Hand-over after the visit to the fruit growers' group: autonomous orchard carrier

The growers cannot find drivers for spraying, mowing and weeding between apple and pear rows. They want a narrow four-wheeled utility vehicle that follows the rows by satellite, carrying implements they own. One person must be able to ride on it and drive it by hand between plots.

**Room.** At most 1,600 mm wide and 2,500 mm high over everything, for the rows and hail-net wires. At least 200 mm of ground clearance with the hitch raised. Turning circle at most 8.5 m over the tyres, without tearing the grass. One front wheel may stand 140 mm higher than the other, with all four on the ground.

**Mass.** At most 2,000 kg ready for work, without implement.

**Implements.** Rear three-point hitch to ISO 730 category 1, 600 kg at the hitch balls, balls from 200 to 750 mm above ground. Power take-off to ISO 500 type 1, 540 rpm, 240 N m. Two half-inch oil couplers.

**Driving.** 7 km/h in the row on all wheels, 16 km/h between plots, 20% slopes with an implement. Six hours without a refill at an average 13 kW of shaft power. Driver 1,000 N.

**Surroundings.** Up to 35 °C, chaff, mud, low boughs.

**Safety.** It runs unmanned only in closed plots, watched by someone with a radio stop. Stops must also be within reach at the front, at the driver's place and at the rear. If current fails, the wheels must brake.

**Business.** Five machines a year, at a build cost of at most 60,000 euros each.

**The maker.** A small farm-machinery firm with its own cutting, machining, welding and painting. Foundries, forges, gear cutters, plastics moulders, and dealers in engines, batteries, axles and hydraulics are all within reach.

## Design

**What the rows and the implement ask for**

1. **Load cases.** I budget 1,800 kg dry, of which 150 kg are a front weight, plus 100 kg of fluids.
   - Without the front weight each wheel would carry about 1,750 x 9.81 / 4 = 4.3 kN. The weight sits 625 mm ahead of the front axle and loads it with 150 x 2,405 / 1,780 = 203 kg, so each front wheel carries 5.3 kN. Bumps count 2.5 times, so the front axle must stand 26.5 kN. A driver adds up to a tenth to this and to the stresses below.
   - With 600 kg hitched, a 20% slope takes 4.8 kN. Soft ground at a tenth of the weight adds 2.5 kN, so the wheels must push 7.3 kN.

2. **Diesel, because a battery breaks the mass limit.**
   - Six hours at 13 kW is 78 kWh, or 520 kg of battery at 150 Wh/kg. Without engine, cooler, exhaust and fuel (about 190 kg), the machine would weigh 2,230 kg before any electric motors.
   - A bought 26 kW diesel stands lengthwise between the axles. At 0.27 kg/kWh it burns 4.2 l/h. The left side tank gives about 36 l above its suction pipe, so it lasts some 8 hours.

**Power to wheels that steer and rock**

3. **A hydraulic motor in each wheel.** Mechanical axles would need a shaft to a rocking, steered axle and a separate variable gearbox. Hoses simply bend.
   - A 300 cm³ motor gives 1,050 N m at 250 bar. Four of them push 4 x 1,050 / 0.35 = 12 kN against the 7.3 kN needed.
   - The 28 cm³ pump gives 84 l/min at 3,000 rpm. Four motors at 7 km/h use 64 l/min. For 16 km/h, one axle alone is fed and uses 73 l/min.
   - Springs close the brakes and charge pressure opens them. Without current their valve drains to the tank.

4. **Front steering only.** Skid steering tears grass, and a central joint would cut through the engine bay. Four-wheel steering needs a second ram, more kingpins and room for turned wheels where the lift stands. The cost aim rules it out once front steering meets the turning circle.
   - The knuckles turn 37° inside and 32° outside. The outer tyre's radius is 1,780 / sin 32° + 320 = 3.7 m.
   - A tyre dragged round its kingpin takes 0.8 x 5.3 kN x 190 mm = 0.81 kN m; I allow 1.0. At full lock the arms are worth about 80 and 150 mm, so the ram must push 19 kN. Its 21 cm² gives 25 kN at 120 bar.
   - The 60 mm kingpin is 42CrMo4. In a sideways slide its neck sees about 3.3 kN m / 19,500 mm³ = 169 MPa.

5. **A rocking beam axle.** Separate suspension needs more pivots on each side. The beam swings 8° each way on one 60 mm pin, which lets the wheels differ by 1,180 x sin 8° = 164 mm. The two bronze bushes see 26,500 / (2 x 60 x 60) = 3.7 MPa. Where the beam is shallowest, its two webs are 140 deep and see 13.25 kN x 320 mm / 52,300 mm³ = 81 MPa. Rubber buffers end the swing, with steel ears behind them.

**A hull that must climb over its front wheels**

6. **Arched flanks and a backbone.** At full lock a tyre's inner shoulder comes within about 240 mm of the centreline, and the axle beam fills the space between. Straight frame rails cannot pass there.
   - The load therefore goes over the axle, through two 8 mm webs under the deck. At the front bulkhead they are 160 deep: 26.5 kN x 485 mm / 68,000 mm³ = 189 MPa in S355, without the deck's help.
   - The hull is welded from cut and folded plate. Casting patterns would be spread over five machines a year.

**Holding an implement still with nobody on the machine**

7. **Lower links in forks.** Ordinary links hang on lift rods and sway between check chains. Here both links lock into forks on one torque tube. With the pin out, a link swings sideways over the implement's pin.
   - If one link takes 6 kN sideways, the 100 x 60 x 4 box sees 6 kN x 600 mm / 22,700 mm³ = 159 MPa at its lock pin.
   - One 63 mm ram pushes a 200 mm lever. At the top its arm shrinks to 175 mm, and 140 bar still lifts 43.6 x 175 / 782 = 9.8 kN at the balls, less the links' weight.
   - The take-off has its own 80 cm³ oil motor, so no shaft runs through the tail. At 240 N m it takes nearly 19 kW from the engine. That leaves about 7 kW for driving, fan and alternator. At 7 km/h soft ground takes nearly 5 kW at the wheels, before losses in pump and motors, so full row speed isn't shown, and a slope will be slow.
   - An implement centred 610 mm behind the balls would leave only an eighth of the weight on the front axle, where about a fifth should stay. A 120 mm steel slab of 150 kg on the nose brings it to (310 + 203) / 2,500, a fifth. Its top edge has a gap below the tow socket, because the tow pin needs 86 mm of travel to come out. Four M16 screws hold it from inside. Bumps pull each upper screw with 0.61 kN, and a 100 mm strip of the nose plate sees 0.61 kN x 235 mm / 1,070 mm³ = 134 MPa.

**A driver in front of a hot engine**

8. **Standing place and portal.** The platform is 810 mm long and the console takes part of it. A seated driver needs about a metre, which is there only if the console moves and the feet rest on the portal's sill. For now the driver stands, on 4 mm sheet over eight rubber mounts. The portal is as wide as the tyres, 1,440 mm, so a gap that its posts pass also takes the wheels when they point straight ahead.

9. **Cooling air.** I estimate 30 kW of heat. At a 25 K rise that needs 30 / (1.2 x 1.005 x 25) = 1.0 m³/s.
   - Air enters through 36 openings in the housing's front and three windows in the bulkhead. It leaves by 102 slots on the right and 44 in the belly guard, and also through the rear bulkhead.
   - Foam round the cooler keeps hot air from its inlet. A chaff screen pulls up under the front lid.

10. **Hoses, cables and stops.** The front wheels' hoses follow the belly, then hang in a free bow to each motor. The cables to the front follow the left of the deck, through rubber-edged openings. Four stop buttons and the radio stop lie in series in two channels. Any of them stops the engine, closes the brakes and blocks the valves.

**Making five a year**

- Hull, axle and lift: mostly S355 plate, laser cut. The 20 and 25 mm pieces are plasma cut, and the front weight's slab is flame cut, drilled and tapped. Welded, then painted.
- Rear motor plates: bored flat, then welded on a dummy axle that holds their alignment.
- Axle beam and knuckles: bored after welding, because the seams pull.
- Portal and side boxes: S235. Housing, lids and box covers: DC01. Powder coated.
- Thin sheet gets welded thread plates or pressed nuts.
- Bosses and kingpins are turned; pivot pins are ground from hardened bar.
- Engine, pumps, motors, rams, valves, wheels and nearly all electronics are bought.

**Assembly and service**

1. Weld and paint. Test each tank before its locker covers the seam.
2. Press in bushes and seals, complete the front axle and pin it into the hull.
3. Fit rear motors, lift and take-off.
4. Fit the cooler, then lower engine and pumps through the deck hatch.
5. Fit battery and cabinet, then lay hoses and cables.
6. Fit housing, portal, platform and side boxes and connect their lines. Raise the front weight on a lift table and screw it on from inside the nose, then fit guards, lids and wheels. Fill, bleed, calibrate and test every stop.

For service the lids come off with four screws each and the belly guard unbolts. The kingpins, the axle pivot and the lift shaft's bosses have grease nipples.

**Check against the brief**

- Width: met in the row, about 1,440 mm with the wheels straight. At full lock on the headland the front tyres span about 1.7 m, which is over the limit: the growers must be asked whether their row ends leave that room. Height: met without a driver, 2,194 mm to the steering knob. Missed with one: a standing driver's head passes 2,500 mm, so nobody may ride under the nets. The platform's open sides also invite a fall: the driver must sit between rails, belted in under a roll-over frame, all below 2,500 mm. Platform and controls must be laid out anew without covering the cooler's grille, and a mock-up must show that a tall driver fits.
- Clearance: not yet shown. It is 220 mm under the motor plates before the tyres give, so they may sink only 20 mm, and each rear one carries up to 1,000 kg. Their sinkage must be worked out from the maker's data, and larger tyres drawn if it is more. To be tested with an implement raised, when the rear tyres sink most.
- Turning circle: met by calculation, about 7.4 m by the outer wheel's angle and 7.9 m by the inner one's; to be measured. Grass: to be tested.
- Wheel difference: met, 164 mm.
- Mass: not yet shown. The estimate is 1,900 kg with the front weight. That leaves 100 kg for seat, rails, roll-over frame, scanner, larger fan and pump, and any larger tyres or engine; these must be added up and the machine weighed.
- Hitch: met for coupling sizes, travel (balls from 176 to 824 mm) and lift (600 kg over the whole range). Missed for levelling: both links rise together, without the adjustment that ISO 730 also asks for. One link needs a height-adjustable ball end. About a fifth of the weight should stay on the front axle. With the front weight it does, for implements centred up to 610 mm behind the balls, if the rest of the machine loads both axles alike. Each axle must be weighed, and the slab corrected.
- Take-off: speed not shown. The pump's 48 l/min gives 540 rpm only at the engine's full 3,000 rpm and with a tenth leaking at most, with no speed in hand. A larger pump section must be sized; to be tested. Couplers: met.
- Speeds: met by pump flow, but full torque and full speed never come together. For 7 km/h at full take-off load the power must be added up, and a larger engine chosen if it falls short. Slope: met for thrust with all four wheels driven; steering there with a raised implement is to be tested, once the front axle's load uphill is worked out from the height of the centre of gravity.
- Six hours: met by calculation.
- Driver: missed. The platform's rated 1,000 N is enough only at rest, and leaves nothing for bumps or luggage. Ribs and mounts must take 2.5 x 1,000 = 2,500 N for the driver, plus 2.5 times the weight of seat and luggage.
- 35 °C: missed with a dirty screen, to be tested with a clean one. The air path is estimated at 190 of the fan's 200 Pa, with a clean screen. The 10 Pa left won't cover a dirty one: a stronger fan must be sized, which costs engine power.
- Chaff and mud: to be tested. Boughs: to be tested.
- Stops and braking without current: met in layout; to be tested. The brakes hold 4 x 1.5 / 0.35 = 17 kN against the slope's 4.8 kN. The new driver's place must keep a button within the belted driver's reach. The machine does not sense people, so the closed plot and the attendant are essential. A scanner must trip the stops for anyone in the machine's way whom the trees hide from the attendant. Its reach is to be worked out, and tests must show that boughs and tall grass don't set it off.
- Cost: not costed. Front-only steering, cut plate and bought hydraulics serve it.

**Next steps**

The model that follows has none of these changes yet, and all four points hold up its release.

1. Redraw the driver's place and check its strength.
2. Choose the scanner and test it.
3. Size the engine, fan, take-off pump and rear tyres, and draw the ball end.
4. Price the machine with all this, and add up its mass.

design.py (build123d, millimetres) builds the pieces and their assembly, and ends with product, the parts list, where each made piece names the folder of its shop programs. Part 1 of 6:

FILE: design.py
"""Autonomous orchard carrier: diesel, hydrostatic drive to four wheels, front steering, rear lift and take-off.

x runs rearward from the front axle, y to the driver's right, z up from the ground.
"""
from math import acos, asin, atan2, cos, degrees, dist, hypot, radians, sin, sqrt, tan

from build123d import *


X, Y, Z = Vector(1, 0, 0), Vector(0, 1, 0), Vector(0, 0, 1)
SIDES = (-1, 1)  # left, right
CUT = Mode.SUBTRACT
PITCH = {3: 0.5, 4: 0.7, 5: 0.8, 6: 1, 8: 1.25, 10: 1.5, 12: 1.75, 16: 2}
CLEAR = {3: 3.2, 4: 4.5, 5: 5.5, 6: 6.6, 8: 9, 10: 11, 12: 13.5, 16: 17.5}
WIDE_M6 = 7  # where the pattern has to meet a weldment's
THREAD_PLATE, THREAD_PLATE_T = (40, 30), {8: 10, 10: 12}  # welded behind sheet that is too thin for its screw
BEND_R = {2: 2, 3: 3, 4: 5, 5: 10, 6: 14, 8: 20}  # inside radius for each thickness
SKIN_T, PANEL_T, SHEET_T, WEB_T, PLATE_T, LUG_T, PAD_T = 2, 3, 4, 8, 10, 15, 20
EDGE_BREAK = 0.3  # brushed onto the cut edges that a hand meets, on pieces too large to tumble


def ring(circle_d, count, first=0):
    return [(circle_d / 2 * cos(a), circle_d / 2 * sin(a)) for a in (radians(first + 360 * k / count) for k in range(count))]


def grid(us, vs):
    return [(u, v) for u in us for v in vs]


def either(half):
    return (-half, half)


def about(centre, points):
    return [(centre[0] + u, centre[1] + v) for u, v in points]


# Wheels
WHEELBASE, TRACK = 1780, 1180
TYRE_R, TYRE_W, TREAD_LUGS = 350, 260, 16
RIM_SEAT_R, RIM_FLANGE_R, RIM_HALF, DISC_T = 190, 208, 108, 8
HUB_Y, HUB_BORE = 600, 161
STUD_D, STUD_L, STUDS = 18, 34, ring(205, 6)  # agricultural hub, 6 x M18 x 1.5 on 205
MOTOR_PILOT, MOTOR_BOLTS, MOTOR_TAIL = 190, ring(222, 8, 22.5), 150
MOTOR_SEAT = MOTOR_PILOT + 0.2  # bored before welding, with room for the pull of the seams
MOTOR_PLATE_T, MOTOR_PLATE_HALF, MOTOR_PLATE_UP, MOTOR_PLATE_DOWN = 20, 140, 140, 130
MOTOR_PLATE_CLAMPS = grid(either(105), (-90, 120))  # hold the plate while it is bored

# Hull
DECK_Z, DECK_T, DECK_HALF, BAND_Z = 950, 5, 465, 855
UNDER_Z = DECK_Z - DECK_T
HULL_HALF, HULL_T, BELLY_Z = 420, 6, 315
INNER = HULL_HALF - HULL_T
HULL = [(215, BELLY_Z), (285, BELLY_Z), (395, 435), (HULL_HALF, 550), (HULL_HALF, UNDER_Z)]  # outer face, belly to deck
NOSE_X, TAIL_X, DECK_END = -565, 2075, 2400
TAIL_T = 12
HULL_X, TAIL_FACE = NOSE_X + WEB_T, TAIL_X + TAIL_T
SPRING_Z = 560  # where the arches leave their upright legs
FRONT_ARCH, REAR_ARCH = (-405, 485, 890), (1415, 2165, 800)  # from, to, crown
LINER_W, LINER_ANGLE = 120, 140
BAY_X = (FRONT_ARCH[1] + HULL_T, REAR_ARCH[0] - HULL_T)
HATCH_X, HATCH_HALF = (500, 1635), 370  # engine hatch in the deck
BAND_HOLES, BAND_HOLE_Z = (-455, -105, 865, 1025, 1970, 2300), 900
BUMPER_HALF, BUMPER_Z, BUMPER_OUT = 410, (630, 700, 742), 55
SOCKET, SOCKET_T, SOCKET_L, SOCKET_PIN = 70, 5, 70, 28
TOW_PIN_L = SOCKET + 1
WEIGHT_T, WEIGHT_BOLTS, WEIGHT_TAP = 120, grid(either(185), (365, 545)), 36  # front weight
GUARD_Y, NOSE_GUARD_X, BELLY_GUARD_X = 235, (-525, -443), (530, 810, 1090, 1370)
CROSS_X = (WHEELBASE - MOTOR_PLATE_HALF, WHEELBASE + MOTOR_PLATE_HALF - PLATE_T)
LIFT_TIE_W = 80
CROSS_NOTCH_Z, RAM_SHELF_Z, WINDOW_Z, CROSS_WAYS = 510, 590, 600, grid(either(270), (710,))
WINDOW, WINDOW_R = (130, 120), 25  # for hoses and cables
LANES, MOTOR_WAYS, KEEL_Z, KEEL_WAY = grid(either(300), (835,)), grid(either(220), (470,)), 390, (260, 90)
BAY_WAYS, HOSE_WAY = [(-268, 862), (268, 835)], (210, 40)  # close round the lines, to keep the engine's hot air from the cooler's inlet
HANGER_WAYS, HANGER_WAY = grid(either(190), (860,)), (120, 80)
DECK_WAYS = [(-178, 170), (-178, -170), (-460, -170), (1790, -320), (2150, -370), (2150, 370)]  # hose and cable holes
HULL_WAY, WAY_D, HULL_WAY_L, GROMMET_T = (200, 797), 70, 130, 3  # from the middle of a side box
TRUNK_Y, STAY_H, STAYS = 340, 210, (800, 1160, 1520)  # cables along the left of the deck
HOSE_BAR_X, HOSE_BAR = 950, (60, 40)
KEEL_TOP = BELLY_Z + HULL_T + HOSE_BAR[1]
HOSE_WAY_Z = KEEL_TOP + 8
BELLY_VENT, BELLY_VENT_PITCH, BELLY_VENT_Y = (20, 120), 28, 155  # cooling air leaves on both sides of the hoses
BELLY_VENTS = grid([HOSE_BAR_X + BELLY_VENT_PITCH * k for k in (*range(-9, -1), *range(2, 16))], either(BELLY_VENT_Y))

# Pivots: one bush and seal for kingpins, axle and lift
BOSS_D, BOSS_BORE, SEAL_BORE, BOSS_L = 90, 65, 70, 144
PIN_D, PIN_PLAY, CUT_PLAY, END_PLAY, PRESS = 60, 0.1, 0.2, 0.5, 0.07
SHAFT_PLAY = 0.2  # of the lift shaft, which bends under the ram
BUSH_BORE = PIN_D + 0.07  # ISO 4379: E6 as sold; the press closes it by 0.06, to H8
LUG_BORE = PIN_D + 0.1
LUG_CLAMPS, HANGER_CLAMPS = grid(either(45), (-40, 80)), grid(either(60), (0, 140))  # hold the plates while they are bored
BOSS_R = BOSS_D / 2 - CUT_PLAY
BUSH_L, BUSH_FLANGE, SEAL_L, SEAL_LIP, WASHER_T = 60, 2.5, 7, 0.3, 5
SEAL_IN = SEAL_L + 1
SEAT_L = SEAL_IN + BUSH_FLANGE
RAM_PIN_D, KEEPER_W, KEEPER_L, KEEPER_PITCH, KEEPER_SLOT = 30, 30, 76, 42, 6
PIN_HEAD, PIN_TIP, PIN_LEAD = 18, 3, 0.4  # how far a pin stands out of its lugs, and its lead-in

# Front axle
PIVOT_Z, ROCK = 630, 8
KINGPIN_Y = 400
KNUCKLE_Z, KNUCKLE_T = TYRE_R + MOTOR_PLATE_UP, 25
ARM_Z = KNUCKLE_Z + KNUCKLE_T
KING_FLANGE_D, KING_FLANGE_T, KING_SPIGOT, KING_BOLTS, THRUST_T = 138, 25, 20, ring(116, 6), 18
KING_TOP = KING_FLANGE_T + THRUST_T + BOSS_L + END_PLAY
RELIEF_R, RELIEF_FLAT, RELIEF_RAMP = 0.8, 1.5, 3  # grinding reliefs, after DIN 509 form E
CAP_D, CAP_BOLTS, CAP_TAP, MAGNET_HOLE = 86, ring(36, 2), 16, 6.1
BEAM_TOP, BEAM_LOW, BEAM_BELLY, BEAM_LIP = 695, 565, 455, 5
BEAM_KNEE, BEAM_FLAT, BEAM_END = 270, 215, 385
GUSSET_X, GUSSET = 122, (75, 95)
ARM_L, ARM_IN = 165, 22  # the steering arms point inward, so that the inner wheel turns further
EYE_T, EYE_BORE, EYE_D = 20, 20, 44
ARM_Y, CLEVIS_H, CLEVIS_L = KINGPIN_Y - ARM_IN, EYE_T + KNUCKLE_T, 34
RAM_X, RAM_Z, RAM_PIN_Y, RAM_PORT_Y, STEER_STROKE = 155, ARM_Z + EYE_T / 2, 260, 120, 90  # ram and track rods lie in one plane
RAM_D, RAM_BORE, RAM_ROD, PISTON_L = 75, 63, 36, 30
RAM_PLATE_Z, RAM_BOLTS = RAM_Z - 50, grid(either(25), either(95))
TRACK_ROD_L = dist((ARM_L, ARM_Y), (RAM_X, RAM_PIN_Y))
HANGER_X = BOSS_L / 2 + WASHER_T + END_PLAY
BUFFER_Y, BUFFER_D, SEAT_Z = 235, 70, 770
ROCK_STOP, EAR_TOP, EAR_FOOT = 10, 60, 110  # past the buffers, an ear on each web lies flat against the buffer's seat
SENSOR_FOOT, SENSOR_RISE, SENSOR_GAP = (-100, -77), 40, 2.5
SPINE_Y, SPINE_DEEP, SPINE_SHALLOW = 100, 260, 160

LIFT_X, LIFT_Z, LIFT_ANGLE, LIFT_SWING = 2000, 500, 6, 22.5
LEVER_L, LEVER_Y, HUB_R, TUBE_D, TUBE_HALF = 200, 42, 75, 110, 288
LIFT_HALF, LIFT_BOSS_D, LIFT_SPIGOT, SHIM_T = 385, 100, 25, 3  # the shims are picked at assembly, 0 to 6 a side
LIFT_BOSS_L, NIPPLE_IN = LIFT_HALF - TUBE_HALF, SEAL_IN + BUSH_L / 2
LIFT_SEAT_L, LIFT_RELIEF_D = SEAL_IN + BUSH_L + 2, BOSS_BORE + 2
LIFT_LUG_Y = LIFT_HALF + END_PLAY + WASHER_T + SHIM_T
HITCH_SPAN, BALL_W, BALL_SHANK = 683, 35, 110  # ISO 730 category 1: the span lies between the balls' inner faces
HINGE_X, HINGE_Y, LINK_L, LINK_TAIL, LINK = 110, 215, 750, 35, (100, 60)  # each lower link swings sideways in a fork
LINK_END = LINK_L - BALL_SHANK - PLATE_T
FORK_Y, FORK_GAP, FORK_T, FORK_STOP = (-42, 55), 112, 12, 66  # from the hinge: the arms' inner faces, and their tips, which end the swing
SLEEVE_D, SLEEVE_BORE, SLEEVE_L = 40, 30.25, FORK_GAP - 2 * END_PLAY
LINK_WORK, LINK_PARK = degrees(asin(((HITCH_SPAN + BALL_W) / 2 - HINGE_Y) / LINK_L)), -4  # a pin locks the link at either angle
LOCK_R, HITCH_PIN, HITCH_HOLE, CLIP_WIRE = 150, 19, 19.5, 4
AXLE_SPAN, LIFT_SPAN, RAM_SPAN = (2 * (y + LUG_T) for y in (HANGER_X, LIFT_LUG_Y, LEVER_Y))
FORK_SPAN = FORK_GAP + 2 * FORK_T
CLIP_Z = -FORK_SPAN - END_PLAY - CLIP_WIRE / 2
LIFT_RAM_PIN, LIFT_RAM_FLOOR = (1470, 385), 150
LIFT_HOSE_X = 1585  # the ram's hoses drop through the shelf here, clear of the cross plate's edge
PTO_Z, PTO_PILOT, PTO_BOLTS, PTO_FLANGE_T = 670, 125, grid(either(57), either(57)), 18
PTO_NECK, PTO_STUB = 125, 80  # ISO 730 category 1: the shaft ends 500 to 575 ahead of the level balls
PTO_D, SPLINE_ROOT, SPLINE_W, SPLINE_L, SPLINES = 34.8, 28.9, 8.6, 76, 6  # ISO 500 type 1: the yoke is 34.93 across, with grooves of 8.69
PTO_LOCK_AT, PTO_LOCK_D, PTO_LOCK_R, PTO_LEAD = 38, 29.4, 6.8, 3  # its groove for the yoke's locking pin, and the depth of its 30 degree lead-in
SHIELD = (290, 125)  # ISO 500 type 1 master shield: clear width, and height above the shaft
TOP_LINK, TOP_LINK_Y, TOP_LINK_L, TOP_LINK_REST = (DECK_END + 32, LIFT_Z + 460), 23, 440, 68  # one ISO 730 mast above the lift shaft
TOP_SHANK_D, TOP_BODY_D, TOP_SPAN = 24, 34, 2 * (TOP_LINK_Y + PLATE_T)
COUPLERS = [(200, 790), (260, 790)]

# Portal
LEAN, PORTAL_HALF = 12, 720
POST_W, POST_D, POST_T = 80, 160, 4
FOOT_Z, FOOT_REAR, SILL_Z, SILL_INSET = DECK_Z + LUG_T, -350, 1065, 8
BEAM_Z, BROW_Z, TOP_Z, TOP_FRONT = 1780, 1855, 1925, -683
POST_WAY_D, POST_WAY_AT = 30, 60  # cable hole in the left post
FOOT_X, FOOT_Y, FOOT_HALF, FOOT_BOLTS = -265, 330, 70, grid(either(40), either(42))
COLUMN_AT, COLUMN_TILT, PEDESTAL, PEDESTAL_L = (-615, 245), 23, 100, 35
COLUMN_BOLTS, COLUMN_D = grid(either(35), either(35)), 80
WHEEL_D, WHEEL_HUB_Z, WHEEL_HUB_L = 360, 62, 28
LEVER_AT, LEVER_BOLTS, LEVER_PIVOT, LEVER_LEAN, LEVER_SWING = (-600, 535), [(0, -36), (0, 36)], 28, 15, 20
TOP_STOP_AT, ANTENNA_AT, ANTENNA_WAY = (-650, 465), (-615, -140), (-615, -173)
STOP_BOX_Z, STOP_BOX_D, STOP_BOX_BOLTS = 1015, 50, [(-27, -24), (27, 24)]
BUTTON_D, BUTTON_HOLE = 22, 22.5  # IEC 60947-5-1 panel hole
ANTENNA_THREAD = 15.875  # 5/8-11 UNC


def post_rear(z):
    return FOOT_REAR - (z - FOOT_Z) * tan(radians(LEAN))


def post_front(z):
    return post_rear(z) - POST_D / cos(radians(LEAN))


BEAM = [(post_rear(BEAM_Z), BEAM_Z), (post_rear(TOP_Z), TOP_Z), (TOP_FRONT, TOP_Z), (post_front(BROW_Z), BROW_Z), (post_front(BEAM_Z), BEAM_Z)]

# Platform, console and test equipment
PLATFORM_X, PLATFORM_HALF, PLATFORM_Z = (-345, 465), 450, 1015
PLATFORM_MOUNTS = grid((-140, 420), (-385, 0, 385)) + grid((140,), either(190))
CONSOLE_X, CONSOLE_Y, CONSOLE_HALF, CONSOLE_FOOT = -310, 80, 150, 30
CONSOLE_WAY = (DECK_WAYS[1][0], CONSOLE_Y)
CONSOLE = [(320, 0), (320, 365), (250, 365), (0, 220), (0, 0)]
CONSOLE_BOLTS, CONSOLE_SWITCHES = grid((-17, 337), either(110)), grid((285,), (-70, 0, 70))
CRATE_AT, CRATE = (-25, -120), (600, 300, 400)
CASE_X, CASE_Y, CASE_H, STRAP_Z = (-490, -380), (POST_W - PORTAL_HALF, -285), 440, (1215, 1260)

# Housing
HOOD_X, HOOD_HALF, LEDGE_Z, LID_Z = (475, 2395), 452, 1185, 1280
HOOD_MID, HOOD_L = sum(HOOD_X) / 2, HOOD_X[1] - HOOD_X[0]
LEDGE_Y, LID_Y = (440, 335), (385, 345, 250)
HOOD_BOLTS, HOOD_BOLT_Y = (-920, -460, 0, 460, 920), 435
FRONT_LID_L, REAR_LID_L, LID_GAP, LID_BOLT_IN, LID_BOLT_Y = 700, 790, 3, 60, 368
BRIDGE_X = (HOOD_X[0] + FRONT_LID_L + 2 * LID_GAP, HOOD_X[1] - REAR_LID_L - 2 * LID_GAP)
LID_X = (HOOD_X[0] + LID_GAP, BRIDGE_X[1] + LID_GAP)
LID_BOLT_X = [x + u for x, length in zip(LID_X, (FRONT_LID_L, REAR_LID_L)) for u in (LID_BOLT_IN, length - LID_BOLT_IN)]
RADIO_AT, ISOLATOR_X = (1440, -195), 1380
REAR_STOPS = grid(either(375), (1120,))
GRIP_Y, GRIP_Z, FRONT_GRIP, REAR_GRIP = (275, 302), 1290, (850, 1140), (1820, 2310)
PARTITION_X, LOOM_WAY, LOOM_SLOT = BRIDGE_X[1] - 14, (-TRUNK_Y, 1100), (120, 30)  # shuts battery and cabinet off from the engine's air
EARTH_WAY, MINUS_WAY, PLUS_WAY = (-295, 1020), (-135, 1192), (135, 1160)
VENT_X, VENT_ROWS, VENT = range(640, 1450, 16), either(52), (12, 95)  # cooling air leaves on the right
GRILLE, GRILLE_SLOT = grid(range(-156, 157, 104), range(969, 1170, 25)), (98, 22)  # over all of the cooler's face above the deck
REAR_VENTS, REAR_VENT = grid(either(100), range(1030, 1160, 20)), (185, 12)  # the engine's intake air

# Side boxes: diesel on the left, hydraulic oil on the right
BOX_X, BOX_HALF, BOX_OUT, BOX_Z, COVER_Z = 935, 395, 200, (310, 750), 845
TANK_L, COVER_HALF = 490, 325
DRAIN_AT, DRAIN_D, DRAIN_L, BAFFLE = (120, 50), 18, 12, (145, 350)
BOX_BOLTS, KNOB_AT = grid((-300, 0, 300), (800,)), (262, 785)
FILLER_AT, FILLER_D, FILLER_L = (70, 110), 70, 35
FLANGE_AT, FLANGE_D, FLANGE_HOLE, FLANGE_BOLTS, FLANGE_T = (HULL_WAY[0], 102), 160, 106, ring(142, 6), 6
RING_T, O_RING, O_GROOVE = 12, (115, 3), (4, 2.3)  # bore and cord; width and depth
FLANGE_Z = BOX_Z[1] + RING_T

# Lamps
LAMP_Y, LAMP_Z, LAMP_BOLTS = 335, 842, [(-45, 0), (45, 0)]
CARRIER_Y, CARRIER_Z, CARRIER_H = 365, 820, 240
CARRIER_BOLTS, TAIL_LAMP_Y, TAIL_LAMP_BOLTS = grid((392,), either(50)), 405, grid((0,), either(55))

# Power pack and hydraulics
CRANK_X, CRANK_Z = 1210, 760
BEARER_Y, BEARER_Z, BEARER, BEARER_T = 235, 640, (100, 60), 5
ENGINE_FEET, ENGINE_MOUNT = (-470, 30), (70, 45)
BELL_L, BELL_BOLTS, COUPLING_BOLTS = 60, ring(305, 6), ring(150, 3)
PUMP_L, PUMP_PILOT, PUMP_BOLTS = 205, 101.6, ring(146, 2)  # SAE B two-bolt flange
GEAR_PILOT, GEAR_BOLTS = 82.55, ring(106.4, 2, 90)  # SAE A two-bolt flange
SHELF_X, SHELF_Z, SHELF_BOLTS, CAN_AT, CAN_HALF = -40, 180, grid(either(20), (50, 110)), (230, 120), 150
CAN_Y, CAN_Z = CAN_AT[0], CRANK_Z + SHELF_Z + CAN_AT[1]
TAIL_PIPE_D, TAIL_PIPE_R, TAIL_PIPE_RUN, TAIL_PIPE_OUT = 40, 100, 90, 135
TAIL_PIPE_X = CRANK_X + SHELF_X + CAN_HALF + TAIL_PIPE_RUN + TAIL_PIPE_R
COOLER_X, COOLER_STAYS, SMALL_MOUNT = 550, grid(either(240), (1140,)), (30, 20)
CORE_Z, CORE_FRAME = (664, 1190), 10  # the foam bears on the frame alone
FOAM_W, LOWER_FOAM_T, UPPER_FOAM_T = 20, 30, 55
FOAM_OUT = FOAM_W - CORE_FRAME
FOAM_Z = (CORE_Z[0] - FOAM_OUT, CORE_Z[1] + FOAM_OUT)
MULLION_W, LINTEL_H = 24, 15  # of the front bulkhead, where the spine webs and the deck are welded on
VALVE_BOLTS, FILTER_BOLTS, MODULE_BOLTS = grid(either(80), either(30)), grid(either(25), (0,)), grid(either(65), (0,))
STEER_VALVE_AT, DRIVE_VALVE_AT, LIFT_VALVE_AT = (0, 560), (0, 480), (-285, 860)
FILTERS_AT, MODULE_AT, HORN_AT = grid(either(340), (890,)), (-200, 690), (150, 620)
VALVE_HALF, FILTER_HEAD, COOLER_HALF, PUMP_HALF, GEAR_HALF = (95, 45), (42, 100), (35, 215), 60, (44, 42)
SCREEN_X = (-18, -12)
PORT_L, PTO_L, TANK_HEAD, TANK_PORTS = 10, 150, 30, (-25, 30)
LEAK_PORT, LEAK_PIPE, SENDER_AT, SENDER_PLUG = (8, 22), (24, 36), (-18, 38), (-32, 38, 25)
INLET_Y, INLET_Z, INLET_AT = 100, 12, 60  # the elbow on the gear pump

# Electrics
PLUG_L, BARREL_L, SENSOR_L, LEVER_SOCKET, MODULE_H, CONTROLLER_H = 40, 42, 62, 18, 42, 55
BATTERY_X, BATTERY, STRAP_BOLT_Y = 1745, (175, 353, 190), 200  # EN 50342 size L5, at its largest
BATTERY_PLAY, PAD_GAP, FUSE_HALF = 0.5, 4, 28
CABINET_X, CABINET = 2160, (400, 600, 190)
CABINET_Z = DECK_Z + SMALL_MOUNT[1]
CABINET_FEET, CABINET_BOLTS, TRAY_Z, TRAY_T = grid(either(150), either(250)), grid(either(186), either(286)), 6, 5
PLUGS = grid(range(-250, 251, 50), (70,))
UNITS = {  # middles on the tray, then length, width and height
    "Computer": ([(70, 110)], (130, 200, 60)),
    "Network switch": ([(-75, 190)], (50, 100, 80)),
    "Converter": ([(-60, 30)], (70, 130, 50)),
    "Fuse box": ([(-70, -150)], (60, 130, 50)),
    "Safety relay": ([(0, -170)], (45, 110, 100)),
    "Contactor": ([(-135, -75), (-135, -175)], (45, 60, 55)),
    "Inertial unit": ([(140, -50)], (45, 45, 25)),
    "Radio receiver": ([(60, -50)], (70, 45, 30)),
}
BOARD_AT, BOARD, BOARD_T, STANDOFF_L = (90, -160), (100, 130), 1.6, 15
BOARD_HOLES = grid(either(BOARD[0] / 2 - 5), (0, *either(BOARD[1] / 2 - 5)))
BOARD_PLUGS = {"supply": (-41, 42), "relay": (-41, -17), "lamps": (-41, -42), "bus": (41, 44), "console": (41, 18), "engine": (41, -30), "senders": (22, 58)}
CLINCH_HOLE, STANDOFF_D = 8.75, 4.2
DECK_THREADS = PLATFORM_MOUNTS + about((CABINET_X, 0), CABINET_FEET) + grid((BATTERY_X,), either(STRAP_BOLT_Y))
GUARD_BOLTS = grid(NOSE_GUARD_X + BELLY_GUARD_X, either(GUARD_Y))
BEARER_THREADS = {8: (COOLER_X,), 10: [CRANK_X + x for x in ENGINE_FEET]}


def unit_bolts(name):
    return [(0, v) for v in either(UNITS[name][1][1] / 2 + 8)]


# ---------------------------------------------------------------- sketches and features

def outline(*points):
    """A face through the corners (u, v); a third number rounds that corner."""
    corners = []
    for k, point in enumerate(points):
        here = Vector(*point[:2])
        back, on = ((Vector(*points[n % len(points)][:2]) - here).normalized() for n in (k - 1, k + 1))
        if len(point) == 2:
            corners.append([here])
            continue
        half, r = radians(back.get_angle(on)) / 2, point[2]
        corners.append([here + back * (r / tan(half)), here + (back + on).normalized() * (r / sin(half) - r), here + on * (r / tan(half))])
    edges = []
    for corner, following in zip(corners, corners[1:] + corners[:1]):
        if len(corner) == 3:
            edges.append(Edge.make_three_point_arc(*corner))
        if (corner[-1] - following[0]).length > 1e-4:
            edges.append(Edge.make_line(corner[-1], following[0]))
    face = Face(Wire(edges))
    return face if face.normal_at().Z > 0 else -face


def mirrored(*half):
    """The corners of one half of an outline, followed by their images across u = 0."""
    return [*half, *((-p[0], *p[1:]) for p in reversed(half) if p[0])]


def beside(points, t):
    """The line that runs t to the left of an open line."""
    lefts = [Z.cross(Vector(*b) - Vector(*a)).normalized() for a, b in zip(points, points[1:])]
    mitres = [(a + b) / (1 + a.dot(b)) for a, b in zip(lefts[:1] + lefts, lefts + lefts[-1:])]
    return [(p[0] + t * m.X, p[1] + t * m.Y) for p, m in zip(points, mitres)]


def landed(end, corner, t, slant):
    """The end of a slanted leg, drawn back until its far edge only just meets the face that it stands on."""
    along = (Vector(*corner) - Vector(*end)).normalized() * (t * tan(radians(slant)))
    return end[0] + along.X, end[1] + along.Y


def folded(t, points, r=None):
    """The section of a folded sheet whose metal lies to the left of the line through the points."""
    r, other = r or BEND_R[t], beside(points, t)
    left = [(Vector(*b) - Vector(*a)).cross(Vector(*c) - Vector(*b)).Z > 0 for a, b, c in zip(points, points[1:], points[2:])]
    near = [(*p, r + t * turn) for p, turn in zip(points[1:], left)]
    far = [(*p, r + t * (not turn)) for p, turn in zip(other[1:], left)]
    return outline(points[0], *near, points[-1], other[-1], *reversed(far), other[0])


def link(length, root_r, tip_r):
    """Two circles, at the origin and at u = length, with their common tangents."""
    s = (root_r - tip_r) / length
    c = sqrt(1 - s * s)
    root, tip = ([(u + r * s, side * r * c) for side in SIDES] for u, r in ((0, root_r), (length, tip_r)))
    return Face(Wire([Edge.make_line(root[0], tip[0]), Edge.make_three_point_arc(tip[0], (length + tip_r, 0), tip[1]),
                      Edge.make_line(tip[1], root[1]), Edge.make_three_point_arc(root[1], (-root_r, 0), root[0])]))


def arch(start, end, crown):
    """A wheel arch, open to the ground."""
    legs = Wire.make_polygon([(end, SPRING_Z), (end, 0), (start, 0), (start, SPRING_Z)], close=False)
    return Face(Wire([*legs.edges(), Edge.make_three_point_arc((start, SPRING_Z), ((start + end) / 2, crown), (end, SPRING_Z))]))


def pierce(d, points):
    """Round holes in the sketch at hand."""
    with Locations(*points):
        Circle(d / 2, mode=CUT)


def window(width, height, r, points):
    """Rounded openings in the sketch at hand."""
    with Locations(*points):
        RectangleRounded(width, height, r, mode=CUT)


def facing(point, way, across=None):
    """A place whose z points along way."""
    return Plane(origin=point, x_dir=across, z_dir=way).location


def way(place):
    return Plane(place).z_dir


def rod(d, start, end, mode=Mode.ADD):
    run = Vector(end) - Vector(start)
    with Locations(facing(start, run)):
        Cylinder(d / 2, run.length, align=(Align.CENTER, Align.CENTER, Align.MIN), mode=mode)


def holes(d, points, way, depth):
    """Holes that start at the points and run along way."""
    with Locations(*(facing(p, way) for p in points)):
        Cylinder(d / 2, depth, align=(Align.CENTER, Align.CENTER, Align.MIN), mode=CUT)


def block(xs, ys, zs, r=0, mode=Mode.ADD):
    """A box between three pairs of sizes, its edges rounded by r."""
    box = Solid.make_box(*(max(s) - min(s) for s in (xs, ys, zs)), Plane((min(xs), min(ys), min(zs))))
    add(box.fillet(r, box.edges()) if r else box, mode=mode)


def turned(*profile, mode=Mode.ADD):
    """A profile of (radius, z) corners, revolved about z."""
    revolve(Plane.XZ * outline(*profile), Axis.Z, mode=mode)


def channel(t, width, height, length):
    """A folded U along x, open below, with its top face on z = 0."""
    extrude(Plane.YZ * folded(t, mirrored((width / 2, -height), (width / 2, 0))), length)


def break_edges(part, t, size):
    """Breaks the cut edges of the sheet piece at hand, on both faces; holes for small screws and clinch nuts stay square. Size 0 leaves it as cut."""
    if not size:
        return
    normals = {}
    for face in part.faces():
        for edge in face.edges():
            normals.setdefault(edge, []).append(face.normal_at(edge @ 0.5))
    square = [edge for edge, pair in normals.items() if pair[0].dot(pair[-1]) < 0.5 and abs(edge.length - t) > 1e-3]
    chamfer([edge for edge in square if not edge.is_closed or 2 * edge.radius > CLEAR[10]], size)


def hexagon(flats, z0, z1, mode=Mode.ADD):
    extrude(Plane.XY.offset(z0) * outline(*ring(flats / cos(radians(30)), 6)), z1 - z0, mode=mode)


def at_z(points, z):
    return [(u, v, z) for u, v in points]


def at_x(points, x):
    return [(x, u, v) for u, v in points]


def keeper_offset(pin_d):
    """From a pin's axis to the screws of its keeper plate."""
    return pin_d / 2 - KEEPER_SLOT + KEEPER_W / 2


def keeper_bolts(centre, pin_d):
    return about(centre, grid(either(KEEPER_PITCH / 2), (keeper_offset(pin_d),)))


def lever_tip(angle):
    return LIFT_X + LEVER_L * sin(radians(angle)), LIFT_Z - LEVER_L * cos(radians(angle))


def lift_ram_length(angle):
    return dist(LIFT_RAM_PIN, lever_tip(angle))


STOP_BOX = facing((post_front(STOP_BOX_Z) + SILL_INSET, 0, STOP_BOX_Z), (-cos(radians(LEAN)), 0, -sin(radians(LEAN))), Y)
SHOULDER = Vector(0, LID_Y[1] - LID_Y[2], LID_Z - LEDGE_Z - SKIN_T)
ISOLATOR = facing(Vector(ISOLATOR_X, -LID_Y[1], LEDGE_Z + SKIN_T) + SHOULDER * 0.3, X.cross(SHOULDER), X)


# ---------------------------------------------------------------- hull: MAG welded, then painted

def make_deck(edge_break=EDGE_BREAK):
    with BuildPart() as part:
        extrude(Plane.YZ.offset(HULL_X) * folded(DECK_T, mirrored((DECK_HALF, BAND_Z - DECK_Z), (DECK_HALF, 0))), DECK_END - HULL_X)
        with BuildSketch():
            with Locations((sum(HATCH_X) / 2, 0)):
                RectangleRounded(HATCH_X[1] - HATCH_X[0], 2 * HATCH_HALF, 40)
            with Locations(*DECK_WAYS):
                Circle(WAY_D / 2)
        extrude(amount=-DECK_T, mode=CUT)
        holes(22, [(x, -DECK_HALF, BAND_HOLE_Z - DECK_Z) for x in BAND_HOLES], Y, 2 * DECK_HALF)
        holes(CLEAR[16], at_z([p for s in SIDES for p in about((FOOT_X, s * FOOT_Y), FOOT_BOLTS)], 0), -Z, DECK_T)
        holes(WIDE_M6, at_z(about((HOOD_MID, 0), grid(HOOD_BOLTS, either(HOOD_BOLT_Y))), 0), -Z, DECK_T)
        holes(CLEAR[8], at_z(DECK_THREADS, 0), -Z, DECK_T)
        break_edges(part, DECK_T, edge_break)
    return part.part


def side_plate(side, edge_break):
    """One flank of the hull, with both wheel arches."""
    foot, knee = Vector(0, *HULL[1]), Vector(0, *HULL[2])
    facet = Plane((foot + knee) / 2 + X * (HULL_X + 60), x_dir=knee - foot, z_dir=X.cross(knee - foot))
    with BuildPart() as part:
        extrude(Plane.YZ.offset(HULL_X) * folded(HULL_T, HULL), TAIL_X - HULL_X)
        for opening in (FRONT_ARCH, REAR_ARCH):
            extrude(Plane.XZ * arch(*opening), HULL_HALF, dir=Y, mode=CUT)
        with BuildSketch(facet):
            SlotOverall(95, 24)
        extrude(amount=2 * HULL_T, both=True, mode=CUT)
        holes(CLEAR[8], at_z([p for p in GUARD_BOLTS if p[1] > 0], BELLY_Z), Z, HULL_T)
        holes(CLEAR[10], [(BOX_X + u, INNER, z) for u, z in BOX_BOLTS], Y, HULL_T)
        with BuildSketch(Plane.XZ.offset(-HULL_HALF)):
            with Locations((BOX_X + side * HULL_WAY[0], HULL_WAY[1])):
                SlotOverall(HULL_WAY_L, WAY_D)
        extrude(amount=HULL_T, mode=CUT)
        if side < 0:
            mirror(about=Plane.XZ, mode=Mode.REPLACE)
        break_edges(part, HULL_T, edge_break)
    return part.part


def make_left_side_plate(edge_break=EDGE_BREAK):
    return side_plate(-1, edge_break)


def make_right_side_plate(edge_break=EDGE_BREAK):
    return side_plate(1, edge_break)


def make_nose_plate(edge_break=EDGE_BREAK):
    flank = [(*p, BEND_R[HULL_T] + HULL_T) for p in HULL[1:4]]
    with BuildPart() as part:
        with BuildSketch(Plane.YZ):
            add(outline(*mirrored(*flank, (HULL_HALF, BAND_Z, 10), (DECK_HALF, BAND_Z), (DECK_HALF, DECK_Z, BEND_R[DECK_T] + DECK_T))))
            pierce(CLEAR[8], [p for s in SIDES for p in about((s * LAMP_Y, LAMP_Z), LAMP_BOLTS)])
            pierce(20, grid(either(LAMP_Y), (LAMP_Z,)))
            pierce(CLEAR[16], WEIGHT_BOLTS)
            with Locations((0, BUMPER_Z[0])):
                RectangleRounded(SOCKET - 10, SOCKET - 10, 5, rotation=45, mode=CUT)
        extrude(amount=WEB_T)
        break_edges(part, WEB_T, edge_break)
    return part.part


def make_front_weight(edge_break=EDGE_BREAK):  # keeps a fifth of the weight on the front axle when a long implement is raised
    with BuildPart() as part:
        gap = [(50, 590, 15), (-40, 500, 15), (-150, 500, 15), (-150, 590, 15)]  # the tow pin comes out through it
        extrude(outline((275, 340, 15), (365, 438, 15), (365, 590, 15), *gap, (-365, 590, 15), (-365, 438, 15), (-275, 340, 15)), WEIGHT_T)
        break_edges(part, WEIGHT_T, edge_break)
        holes(16, at_z(WEIGHT_BOLTS, 0), Z, WEIGHT_TAP)
        holes(16 - PITCH[16], at_z(WEIGHT_BOLTS, 0), Z, WEIGHT_TAP + 8)
    return part.part


def make_bumper():
    low, high, root = (z - BUMPER_Z[0] for z in BUMPER_Z)
    notch = SOCKET / sqrt(2) + 1
    start = landed((0, root), (-BUMPER_OUT, high), SHEET_T, degrees(atan2(root - high, BUMPER_OUT)))
    with BuildPart() as part:
        extrude(Plane.XZ * folded(SHEET_T, [start, (-BUMPER_OUT, high), (-BUMPER_OUT, low), (0, low)]), BUMPER_HALF, both=True)
        extrude(Plane.YZ * outline(*mirrored((notch - 4, -1), (notch - 4, 10), (0, notch + 2, 4))), -BUMPER_OUT, mode=CUT)
    return part.part


def make_bumper_end():
    low, high, root = (z - BUMPER_Z[0] for z in BUMPER_Z)
    r = BEND_R[SHEET_T] + SHEET_T
    with BuildPart() as part:
        extrude(Plane.XZ * outline((0, root), (-BUMPER_OUT, high, r), (-BUMPER_OUT, low, r), (0, low)), SHEET_T / 2, both=True)
    return part.part


def box_tube(width, height, wall, z0, z1):
    with BuildSketch(Plane.XY.offset(z0)) as section:
        RectangleRounded(width, height, 2 * wall)
        RectangleRounded(width - 2 * wall, height - 2 * wall, wall, mode=CUT)
    extrude(section.sketch, z1 - z0)


def make_tow_socket():
    with BuildPart() as part:
        box_tube(SOCKET, SOCKET, SOCKET_T, 0, SOCKET_L)
        holes(HITCH_HOLE, [(0, SOCKET / 2, SOCKET_PIN)], -Y, SOCKET)  # for the bolt that pins the tow bar
    return part.part


def liner_radius():
    half, rise = (FRONT_ARCH[1] - FRONT_ARCH[0]) / 2, FRONT_ARCH[2] - SPRING_Z
    return (half**2 + rise**2) / (2 * rise)


def make_arch_liner():
    with BuildPart() as part:
        with BuildSketch(Plane.XY.rotated((0, -(180 - LINER_ANGLE) / 2, 0))):
            with Locations((liner_radius() + SHEET_T / 2, 0)):
                Rectangle(SHEET_T, LINER_W)
        revolve(axis=Axis((0, 0, 0), -Y), revolution_arc=LINER_ANGLE)
    return part.part


def hull_section():
    inside = beside(HULL, HULL_T)
    return outline(*mirrored(*((*p, BEND_R[HULL_T]) for p in inside[1:4]), inside[4]))


def make_nose_bulkhead(edge_break=EDGE_BREAK):
    with BuildPart() as part:
        with BuildSketch(Plane.YZ):
            add(hull_section())
            window(*WINDOW, WINDOW_R, LANES)
            window(*KEEL_WAY, WINDOW_R, [(0, KEEL_Z)])
            pierce(CLEAR[6], about(MODULE_AT, MODULE_BOLTS))
            pierce(CLEAR[8], about(HORN_AT, FILTER_BOLTS))
        extrude(amount=HULL_T)
        break_edges(part, HULL_T, edge_break)
    return part.part


def make_front_bulkhead(edge_break=EDGE_BREAK):
    low, high = CORE_Z[0] + CORE_FRAME, UNDER_Z - LINTEL_H
    near, far = SPINE_Y + MULLION_W / 2, COOLER_HALF[1] - CORE_FRAME
    with BuildPart() as part:
        with BuildSketch(Plane.YZ):
            add(hull_section())
            window(2 * SPINE_Y - MULLION_W, high - low, 15, [(0, (low + high) / 2)])  # cooling air, between and beside the spine webs
            window(far - near, high - low, 15, grid(either((near + far) / 2), ((low + high) / 2,)))
            pierce(WAY_D, BAY_WAYS)
            with Locations((0, HOSE_WAY_Z)):
                SlotOverall(*HOSE_WAY, mode=CUT)
            pierce(CLEAR[8], about(STEER_VALVE_AT, VALVE_BOLTS))
        extrude(amount=HULL_T)
        break_edges(part, HULL_T, edge_break)
    return part.part


def make_rear_bulkhead(edge_break=EDGE_BREAK):
    with BuildPart() as part:
        with BuildSketch(Plane.YZ):
            add(hull_section())
            window(310, 2 * (UNDER_Z - BEARER_Z), 40, [(0, UNDER_Z)])
            window(90, 180, 25, grid(either(235), (770,)))
            window(*WINDOW, WINDOW_R, MOTOR_WAYS)
            pierce(CLEAR[8], about(DRIVE_VALVE_AT, VALVE_BOLTS) + [p for at in FILTERS_AT for p in about(at, FILTER_BOLTS)])
        extrude(amount=HULL_T)
        break_edges(part, HULL_T, edge_break)
    return part.part


def make_cross_plate(edge_break=EDGE_BREAK):  # carries the rear motors
    low = TYRE_R - 80
    with BuildPart() as part:
        with BuildSketch(Plane.YZ):
            add(outline(*mirrored((170, CROSS_NOTCH_Z, 40), (290, low, 20), (INNER, low), (INNER, UNDER_Z))))
            window(300, 260, 40, [(0, WINDOW_Z + 130)])
            window(*WINDOW, WINDOW_R, CROSS_WAYS)
            pierce(CLEAR[8], about(LIFT_VALVE_AT, VALVE_BOLTS))
        extrude(amount=PLATE_T)
        break_edges(part, PLATE_T, edge_break)
    return part.part


def make_tail_plate(edge_break=EDGE_BREAK):
    with BuildPart() as part:
        with BuildSketch(Plane.YZ):
            add(outline(*mirrored((155, PTO_Z - 90, 20), (155, 690, 20), (HULL_HALF, 690), (HULL_HALF, UNDER_Z))))
            pierce(PTO_PILOT + 1, [(0, PTO_Z)])
            pierce(12, about((0, PTO_Z), PTO_BOLTS))
            pierce(8, [(s * y, CARRIER_Z + z) for s in SIDES for y, z in CARRIER_BOLTS])
            pierce(20.5, COUPLERS)
            window(90, 50, 20, grid(either(270), (885,)))
        extrude(amount=TAIL_T)
        break_edges(part, TAIL_T, edge_break)
    return part.part


def make_hanger():  # carries the axle pivot
    wing, ear = INNER - LINER_W - 4, FRONT_ARCH[2] + 10
    with BuildPart() as part:
        with BuildSketch(Plane.YZ):
            add(outline(*mirrored((0, PIVOT_Z - 80, 60), (215, 745, 30), (wing, 745, 15), (wing, ear, 3), (INNER, ear), (INNER, UNDER_Z))))
            pierce(LUG_BORE, [(0, PIVOT_Z)])
            pierce(CLEAR[6], about((0, PIVOT_Z), HANGER_CLAMPS))
            pierce(10, keeper_bolts((0, PIVOT_Z), PIN_D))
            window(*HANGER_WAY, WINDOW_R, HANGER_WAYS)
        extrude(amount=LUG_T)
    return part.part


def spine(length, root, tip):
    """A length of the backbone that carries the hull over the front arches, and the top link at the tail."""
    with BuildPart() as part:
        with BuildSketch(Plane.XZ):
            add(outline((0, 0), (0, -root), (length, -tip), (length, 0)))
            pierce(tip / 2, [(length / 2, -(root + tip) / 4)])
        extrude(amount=WEB_T / 2, both=True)
    return part.part


def make_spine_web():  # from the rear hanger to the engine bulkhead
    return spine(FRONT_ARCH[1] - HANGER_X - LUG_T, SPINE_DEEP, SPINE_SHALLOW)


def make_hanger_tie():
    return spine(2 * HANGER_X, SPINE_SHALLOW, SPINE_SHALLOW)


def make_nose_web():
    return spine(-FRONT_ARCH[0] - HANGER_X - LUG_T, SPINE_SHALLOW, SPINE_SHALLOW / 2)


def make_tail_web():  # in line with a top link lug, from the tail plate to the rear cross plate
    return spine(TAIL_X - CROSS_X[1] - PLATE_T, SPINE_SHALLOW, SPINE_SHALLOW / 2)


def make_buffer_seat():
    with BuildPart() as part:
        Box(2 * HANGER_X, BUFFER_D + 10, PLATE_T, align=(Align.CENTER, Align.CENTER, Align.MIN))
        Hole(10 / 2)
    return part.part


def make_portal_pad():  # leads the portal's foot into the side plate and the nose bulkhead
    front, out = FRONT_ARCH[0] - FOOT_X, INNER - FOOT_Y
    with BuildPart() as part:
        with BuildSketch():
            add(outline((front, -FOOT_HALF), (FOOT_HALF, -FOOT_HALF, 15), (FOOT_HALF, out), (front + 10, out), (front, out - 10)))
            pierce(16, FOOT_BOLTS)
        extrude(amount=PAD_T / 2, both=True)
    return part.part


def make_engine_bearer():
    with BuildPart() as part:
        channel(BEARER_T, *BEARER, BAY_X[1] - BAY_X[0])
        for d, xs in BEARER_THREADS.items():
            holes(CLEAR[d], [(x - BAY_X[0], 0, 0) for x in xs], -Z, BEARER_T)
    return part.part


def make_hose_bar():  # the front wheels' hoses are tied down on it
    half = GUARD_Y + 25
    with BuildPart() as part:
        channel(SHEET_T, *HOSE_BAR, 2 * half)
        holes(8, at_z(grid([half + u for u in (-92, -62, -32, 0, 32, 62, 92)], (0,)), 0), -Z, SHEET_T)
    return part.part


def make_cable_stay():  # the cables along the deck are tied to it
    with BuildPart() as part:
        extrude(Plane.YZ * folded(PANEL_T, [(0, STAY_H), (0, 0), (55, 0)]), 20, both=True)
        holes(8, [(0, 0, z) for z in range(30, STAY_H, 28)], Y, PANEL_T)
    return part.part


def make_motor_plate():
    with BuildPart() as part:
        with BuildSketch():
            add(outline(*mirrored((MOTOR_PLATE_HALF - 50, -MOTOR_PLATE_DOWN), (MOTOR_PLATE_HALF, 50 - MOTOR_PLATE_DOWN), (MOTOR_PLATE_HALF, MOTOR_PLATE_UP))))
            pierce(MOTOR_SEAT, [(0, 0)])
            pierce(CLEAR[12], MOTOR_BOLTS)
            pierce(CLEAR[6], MOTOR_PLATE_CLAMPS)
        extrude(amount=MOTOR_PLATE_T)
    return part.part


def make_ram_shelf(edge_break=EDGE_BREAK):  # spreads the lift ram's thrust to the lift ties, and the rear axle's to the flanks
    start, end = REAR_ARCH[0], CROSS_X[0]
    with BuildPart() as part:
        with BuildSketch():
            add(outline(*grid((start,), either(INNER)), *grid((end,), (INNER, -INNER))))
            window(70, 70, 20, [(end - 45, 0)])  # the ram's hoses
        extrude(amount=WEB_T)
        break_edges(part, WEB_T, edge_break)
    return part.part


def make_lift_tie():  # between the cross plates, in line with the ram shelf and a lift lug
    with BuildPart() as part:
        block((CROSS_X[0] + PLATE_T, CROSS_X[1]), either(LIFT_TIE_W / 2), (0, WEB_T))
    return part.part


def thread_plate(d):
    with BuildPart() as part:
        with BuildSketch():
            RectangleRounded(*THREAD_PLATE, 5)
            pierce(d, [(0, 0)])
        extrude(amount=THREAD_PLATE_T[d])
    return part.part


def make_thread_plate_m8():
    return thread_plate(8)


def make_thread_plate_m10():
    return thread_plate(10)


def make_ram_lug(edge_break=EDGE_BREAK):
    start, end, top = REAR_ARCH[0], CROSS_X[0], RAM_SHELF_Z
    with BuildPart() as part:
        with BuildSketch(Plane.XZ):
            add(outline((start, 335), (start + 115, 335, 30), (end, CROSS_NOTCH_Z), (end, top), (start, top)))
            pierce(RAM_PIN_D, [LIFT_RAM_PIN])
            pierce(10, keeper_bolts(LIFT_RAM_PIN, RAM_PIN_D))
        extrude(amount=LUG_T / 2, both=True)
        break_edges(part, LUG_T, edge_break)
    return part.part


def make_lift_lug(edge_break=EDGE_BREAK):
    start = CROSS_X[1] + PLATE_T
    with BuildPart() as part:
        with BuildSketch(Plane.XZ):
            add(outline((start, LIFT_Z - 100), (TAIL_X, LIFT_Z - 65, 50), (TAIL_X, 735), (start, 735)))
            pierce(LUG_BORE, [(LIFT_X, LIFT_Z)])
            pierce(CLEAR[6], about((LIFT_X, LIFT_Z), LUG_CLAMPS))
            pierce(10, keeper_bolts((LIFT_X, LIFT_Z), PIN_D))
        extrude(amount=LUG_T / 2, both=True)
        break_edges(part, LUG_T, edge_break)
    return part.part

def make_top_link_lug(edge_break=EDGE_BREAK):  # reaches round the deck's end
    end, top = TOP_LINK[0] + 50, TOP_LINK[1] + 35
    with BuildPart() as part:
        with BuildSketch(Plane.XZ):
            add(outline((TAIL_FACE, 820), (end, 865, 20), (end, top, 35), (DECK_END, top, 10), (DECK_END, UNDER_Z), (TAIL_FACE, UNDER_Z)))
            pierce(HITCH_HOLE, [TOP_LINK])  # ISO 730 category 1 top link pin
        extrude(amount=PLATE_T / 2, both=True)
        break_edges(part, PLATE_T, edge_break)
    return part.part


def make_top_link_rest():  # the idle top link lies on it
    with BuildPart() as part:
        block((45, 75), either(TOP_LINK_Y), (-TOP_SHANK_D / 2 - WEB_T, -TOP_SHANK_D / 2))
    return part.part


def make_take_off_shield(edge_break=EDGE_BREAK):
    half, top = SHIELD[0] / 2 + PANEL_T, SHIELD[1] + PANEL_T
    with BuildPart() as part:
        extrude(Plane.YZ * folded(PANEL_T, mirrored((half, -60), (half, top))), PTO_NECK + PTO_STUB + 25)
        break_edges(part, PANEL_T, edge_break)
    return part.part


def guard(xs, start, end, edge_break, vents=()):
    with BuildPart() as part:
        with BuildSketch():
            with Locations(((start + end) / 2, 0)):
                RectangleRounded(end - start, 2 * (GUARD_Y + 30), 10)
            pierce(CLEAR[8], grid(xs, either(GUARD_Y)))
            window(60, 30, 12, [((start + end) / 2, 0)])  # drain
            if vents:
                with Locations(*vents):
                    SlotOverall(BELLY_VENT[1], BELLY_VENT[0], rotation=90, mode=CUT)
        extrude(amount=-SHEET_T)
        break_edges(part, SHEET_T, edge_break)
    return part.part


def make_nose_guard(edge_break=EDGE_BREAK):
    return guard(NOSE_GUARD_X, HULL_X + 8, FRONT_ARCH[0], edge_break)


def make_belly_guard(edge_break=EDGE_BREAK):
    return guard(BELLY_GUARD_X, FRONT_ARCH[1], REAR_ARCH[0], edge_break, BELLY_VENTS)


# ---------------------------------------------------------------- pivots

def bush_seat(out, face):
    """The corners of a boss's end: its chamfers, and the seal's counterbore, on whose floor the bush's flange stops."""
    seal, bore, floor = SEAL_BORE / 2, BOSS_BORE / 2, face - SEAT_L
    return [(out, face - 1), (out - 1, face), (seal + 1, face), (seal, face - 1), (seal, floor), (bore + 0.5, floor), (bore, floor - 0.5)]


def make_pivot_boss():
    end = bush_seat(BOSS_R, BOSS_L / 2)
    with BuildPart() as part:
        turned(*end, *((r, -z) for r, z in reversed(end)))
        holes(6, [(BOSS_R, 0, 0)], -X, BOSS_R)  # grease enters between the bushes
    return part.part


def make_lift_boss():  # its shoulder stops on the torque tube, and keeps the seam away from the seat
    out, end = LIFT_BOSS_D / 2, -LIFT_BOSS_L - LIFT_SPIGOT
    with BuildPart() as part:
        turned(*bush_seat(out, 0), (BOSS_BORE / 2, -LIFT_SEAT_L), (LIFT_RELIEF_D / 2, -LIFT_SEAT_L), (LIFT_RELIEF_D / 2, end),
               (BOSS_R - 1, end), (BOSS_R, end + 1), (BOSS_R, -LIFT_BOSS_L), (out, -LIFT_BOSS_L))
        holes(6, [(out, 0, -NIPPLE_IN)], -X, out)
    return part.part


def keeper_pin(d, span, play=PIN_PLAY):
    """A ground pin through lugs that span so far; the keeper plate lies in the slot above z = 0."""
    with BuildPart() as part:
        rod(d - play, (0, 0, -span - PIN_TIP), (0, 0, PIN_HEAD))
        block(either(d), (d / 2 - KEEPER_SLOT - CUT_PLAY, d), (-CUT_PLAY, WEB_T + CUT_PLAY), mode=CUT)
        chamfer(part.edges().filter_by(GeomType.CIRCLE).group_by(Axis.Z)[0] + part.edges().filter_by(GeomType.CIRCLE).group_by(Axis.Z)[-1], PIN_LEAD)
    return part.part


def make_axle_pin():
    return keeper_pin(PIN_D, AXLE_SPAN)


def make_lift_shaft():
    return keeper_pin(PIN_D, LIFT_SPAN, SHAFT_PLAY)


def make_ram_pin():
    return keeper_pin(RAM_PIN_D, RAM_SPAN)


def make_link_pin():
    return keeper_pin(RAM_PIN_D, FORK_SPAN)


def make_keeper_plate():
    with BuildPart() as part:
        with BuildSketch():
            RectangleRounded(KEEPER_L, KEEPER_W, 4)
            pierce(CLEAR[10], grid(either(KEEPER_PITCH / 2), (0,)))
        extrude(amount=WEB_T)
    return part.part


# ---------------------------------------------------------------- front axle and knuckles

def make_axle_web(edge_break=EDGE_BREAK):
    low, top = BEAM_LOW - BEAM_LIP - PIVOT_Z, BEAM_TOP + BEAM_LIP - PIVOT_Z
    belly = BEAM_BELLY - BEAM_LIP - PIVOT_Z
    outer, middle, inner = (Vector(BUFFER_Y + u, SEAT_Z - PIVOT_Z).rotate(Axis.Z, -ROCK_STOP) for u in (EAR_TOP / 2, 0, -EAR_TOP / 2))
    ear = [(middle.X + EAR_FOOT / 2, top, 15), (outer.X, outer.Y, 10), (inner.X, inner.Y, 10), (middle.X - EAR_FOOT / 2, top, 15)]
    with BuildPart() as part:
        with BuildSketch(Plane.YZ):
            add(outline(*mirrored((BEAM_FLAT + 3, belly, 30), (BEAM_KNEE + 3, low, 15), (KINGPIN_Y, low), (KINGPIN_Y, top), *ear)))
            pierce(BOSS_D, [(0, 0)])
        extrude(amount=WEB_T / 2, both=True)
        break_edges(part, WEB_T, edge_break)
    return part.part


def make_axle_top():
    with BuildPart() as part:
        with BuildSketch():
            Rectangle(BOSS_D, 2 * BEAM_END)
            pierce(BOSS_D, grid((0,), either(KINGPIN_Y)))
            pierce(8, [(0, s * (KINGPIN_Y + v)) for s in SIDES for v in SENSOR_FOOT])
            pierce(25, [(0, 0)])  # vent, and the grease gun's way to the middle boss
        extrude(amount=-PLATE_T)
    return part.part


def make_axle_belly():
    half = [(BEAM_FLAT, BEAM_BELLY), (BEAM_KNEE, BEAM_LOW), (BEAM_END, BEAM_LOW)]
    line = [(-y, z - PIVOT_Z) for y, z in reversed(half)] + [(y, z - PIVOT_Z) for y, z in half]
    with BuildPart() as part:
        extrude(Plane.YZ * folded(WEB_T, line), BOSS_D / 2, both=True)
        holes(BOSS_D, at_z(grid((0,), either(KINGPIN_Y)), 0), -Z, PIVOT_Z - BEAM_BELLY)
        holes(12, [(0, 0, 0)], -Z, PIVOT_Z - BEAM_BELLY)  # drain
    return part.part


def make_ram_plate():
    root = BOSS_D / 2 + WEB_T - RAM_X
    with BuildPart() as part:
        with BuildSketch():
            add(outline((root, -150), (50, -120, 15), (50, 120, 15), (root, 150)))
            pierce(CLEAR[12], RAM_BOLTS)
        extrude(amount=-LUG_T)
    return part.part


def make_gusset():
    reach, drop = GUSSET
    with BuildPart() as part:
        extrude(outline((0, 0), (reach, 0), (reach, -15), (15, -drop), (0, -drop)), LUG_T / 2, both=True)
    return part.part
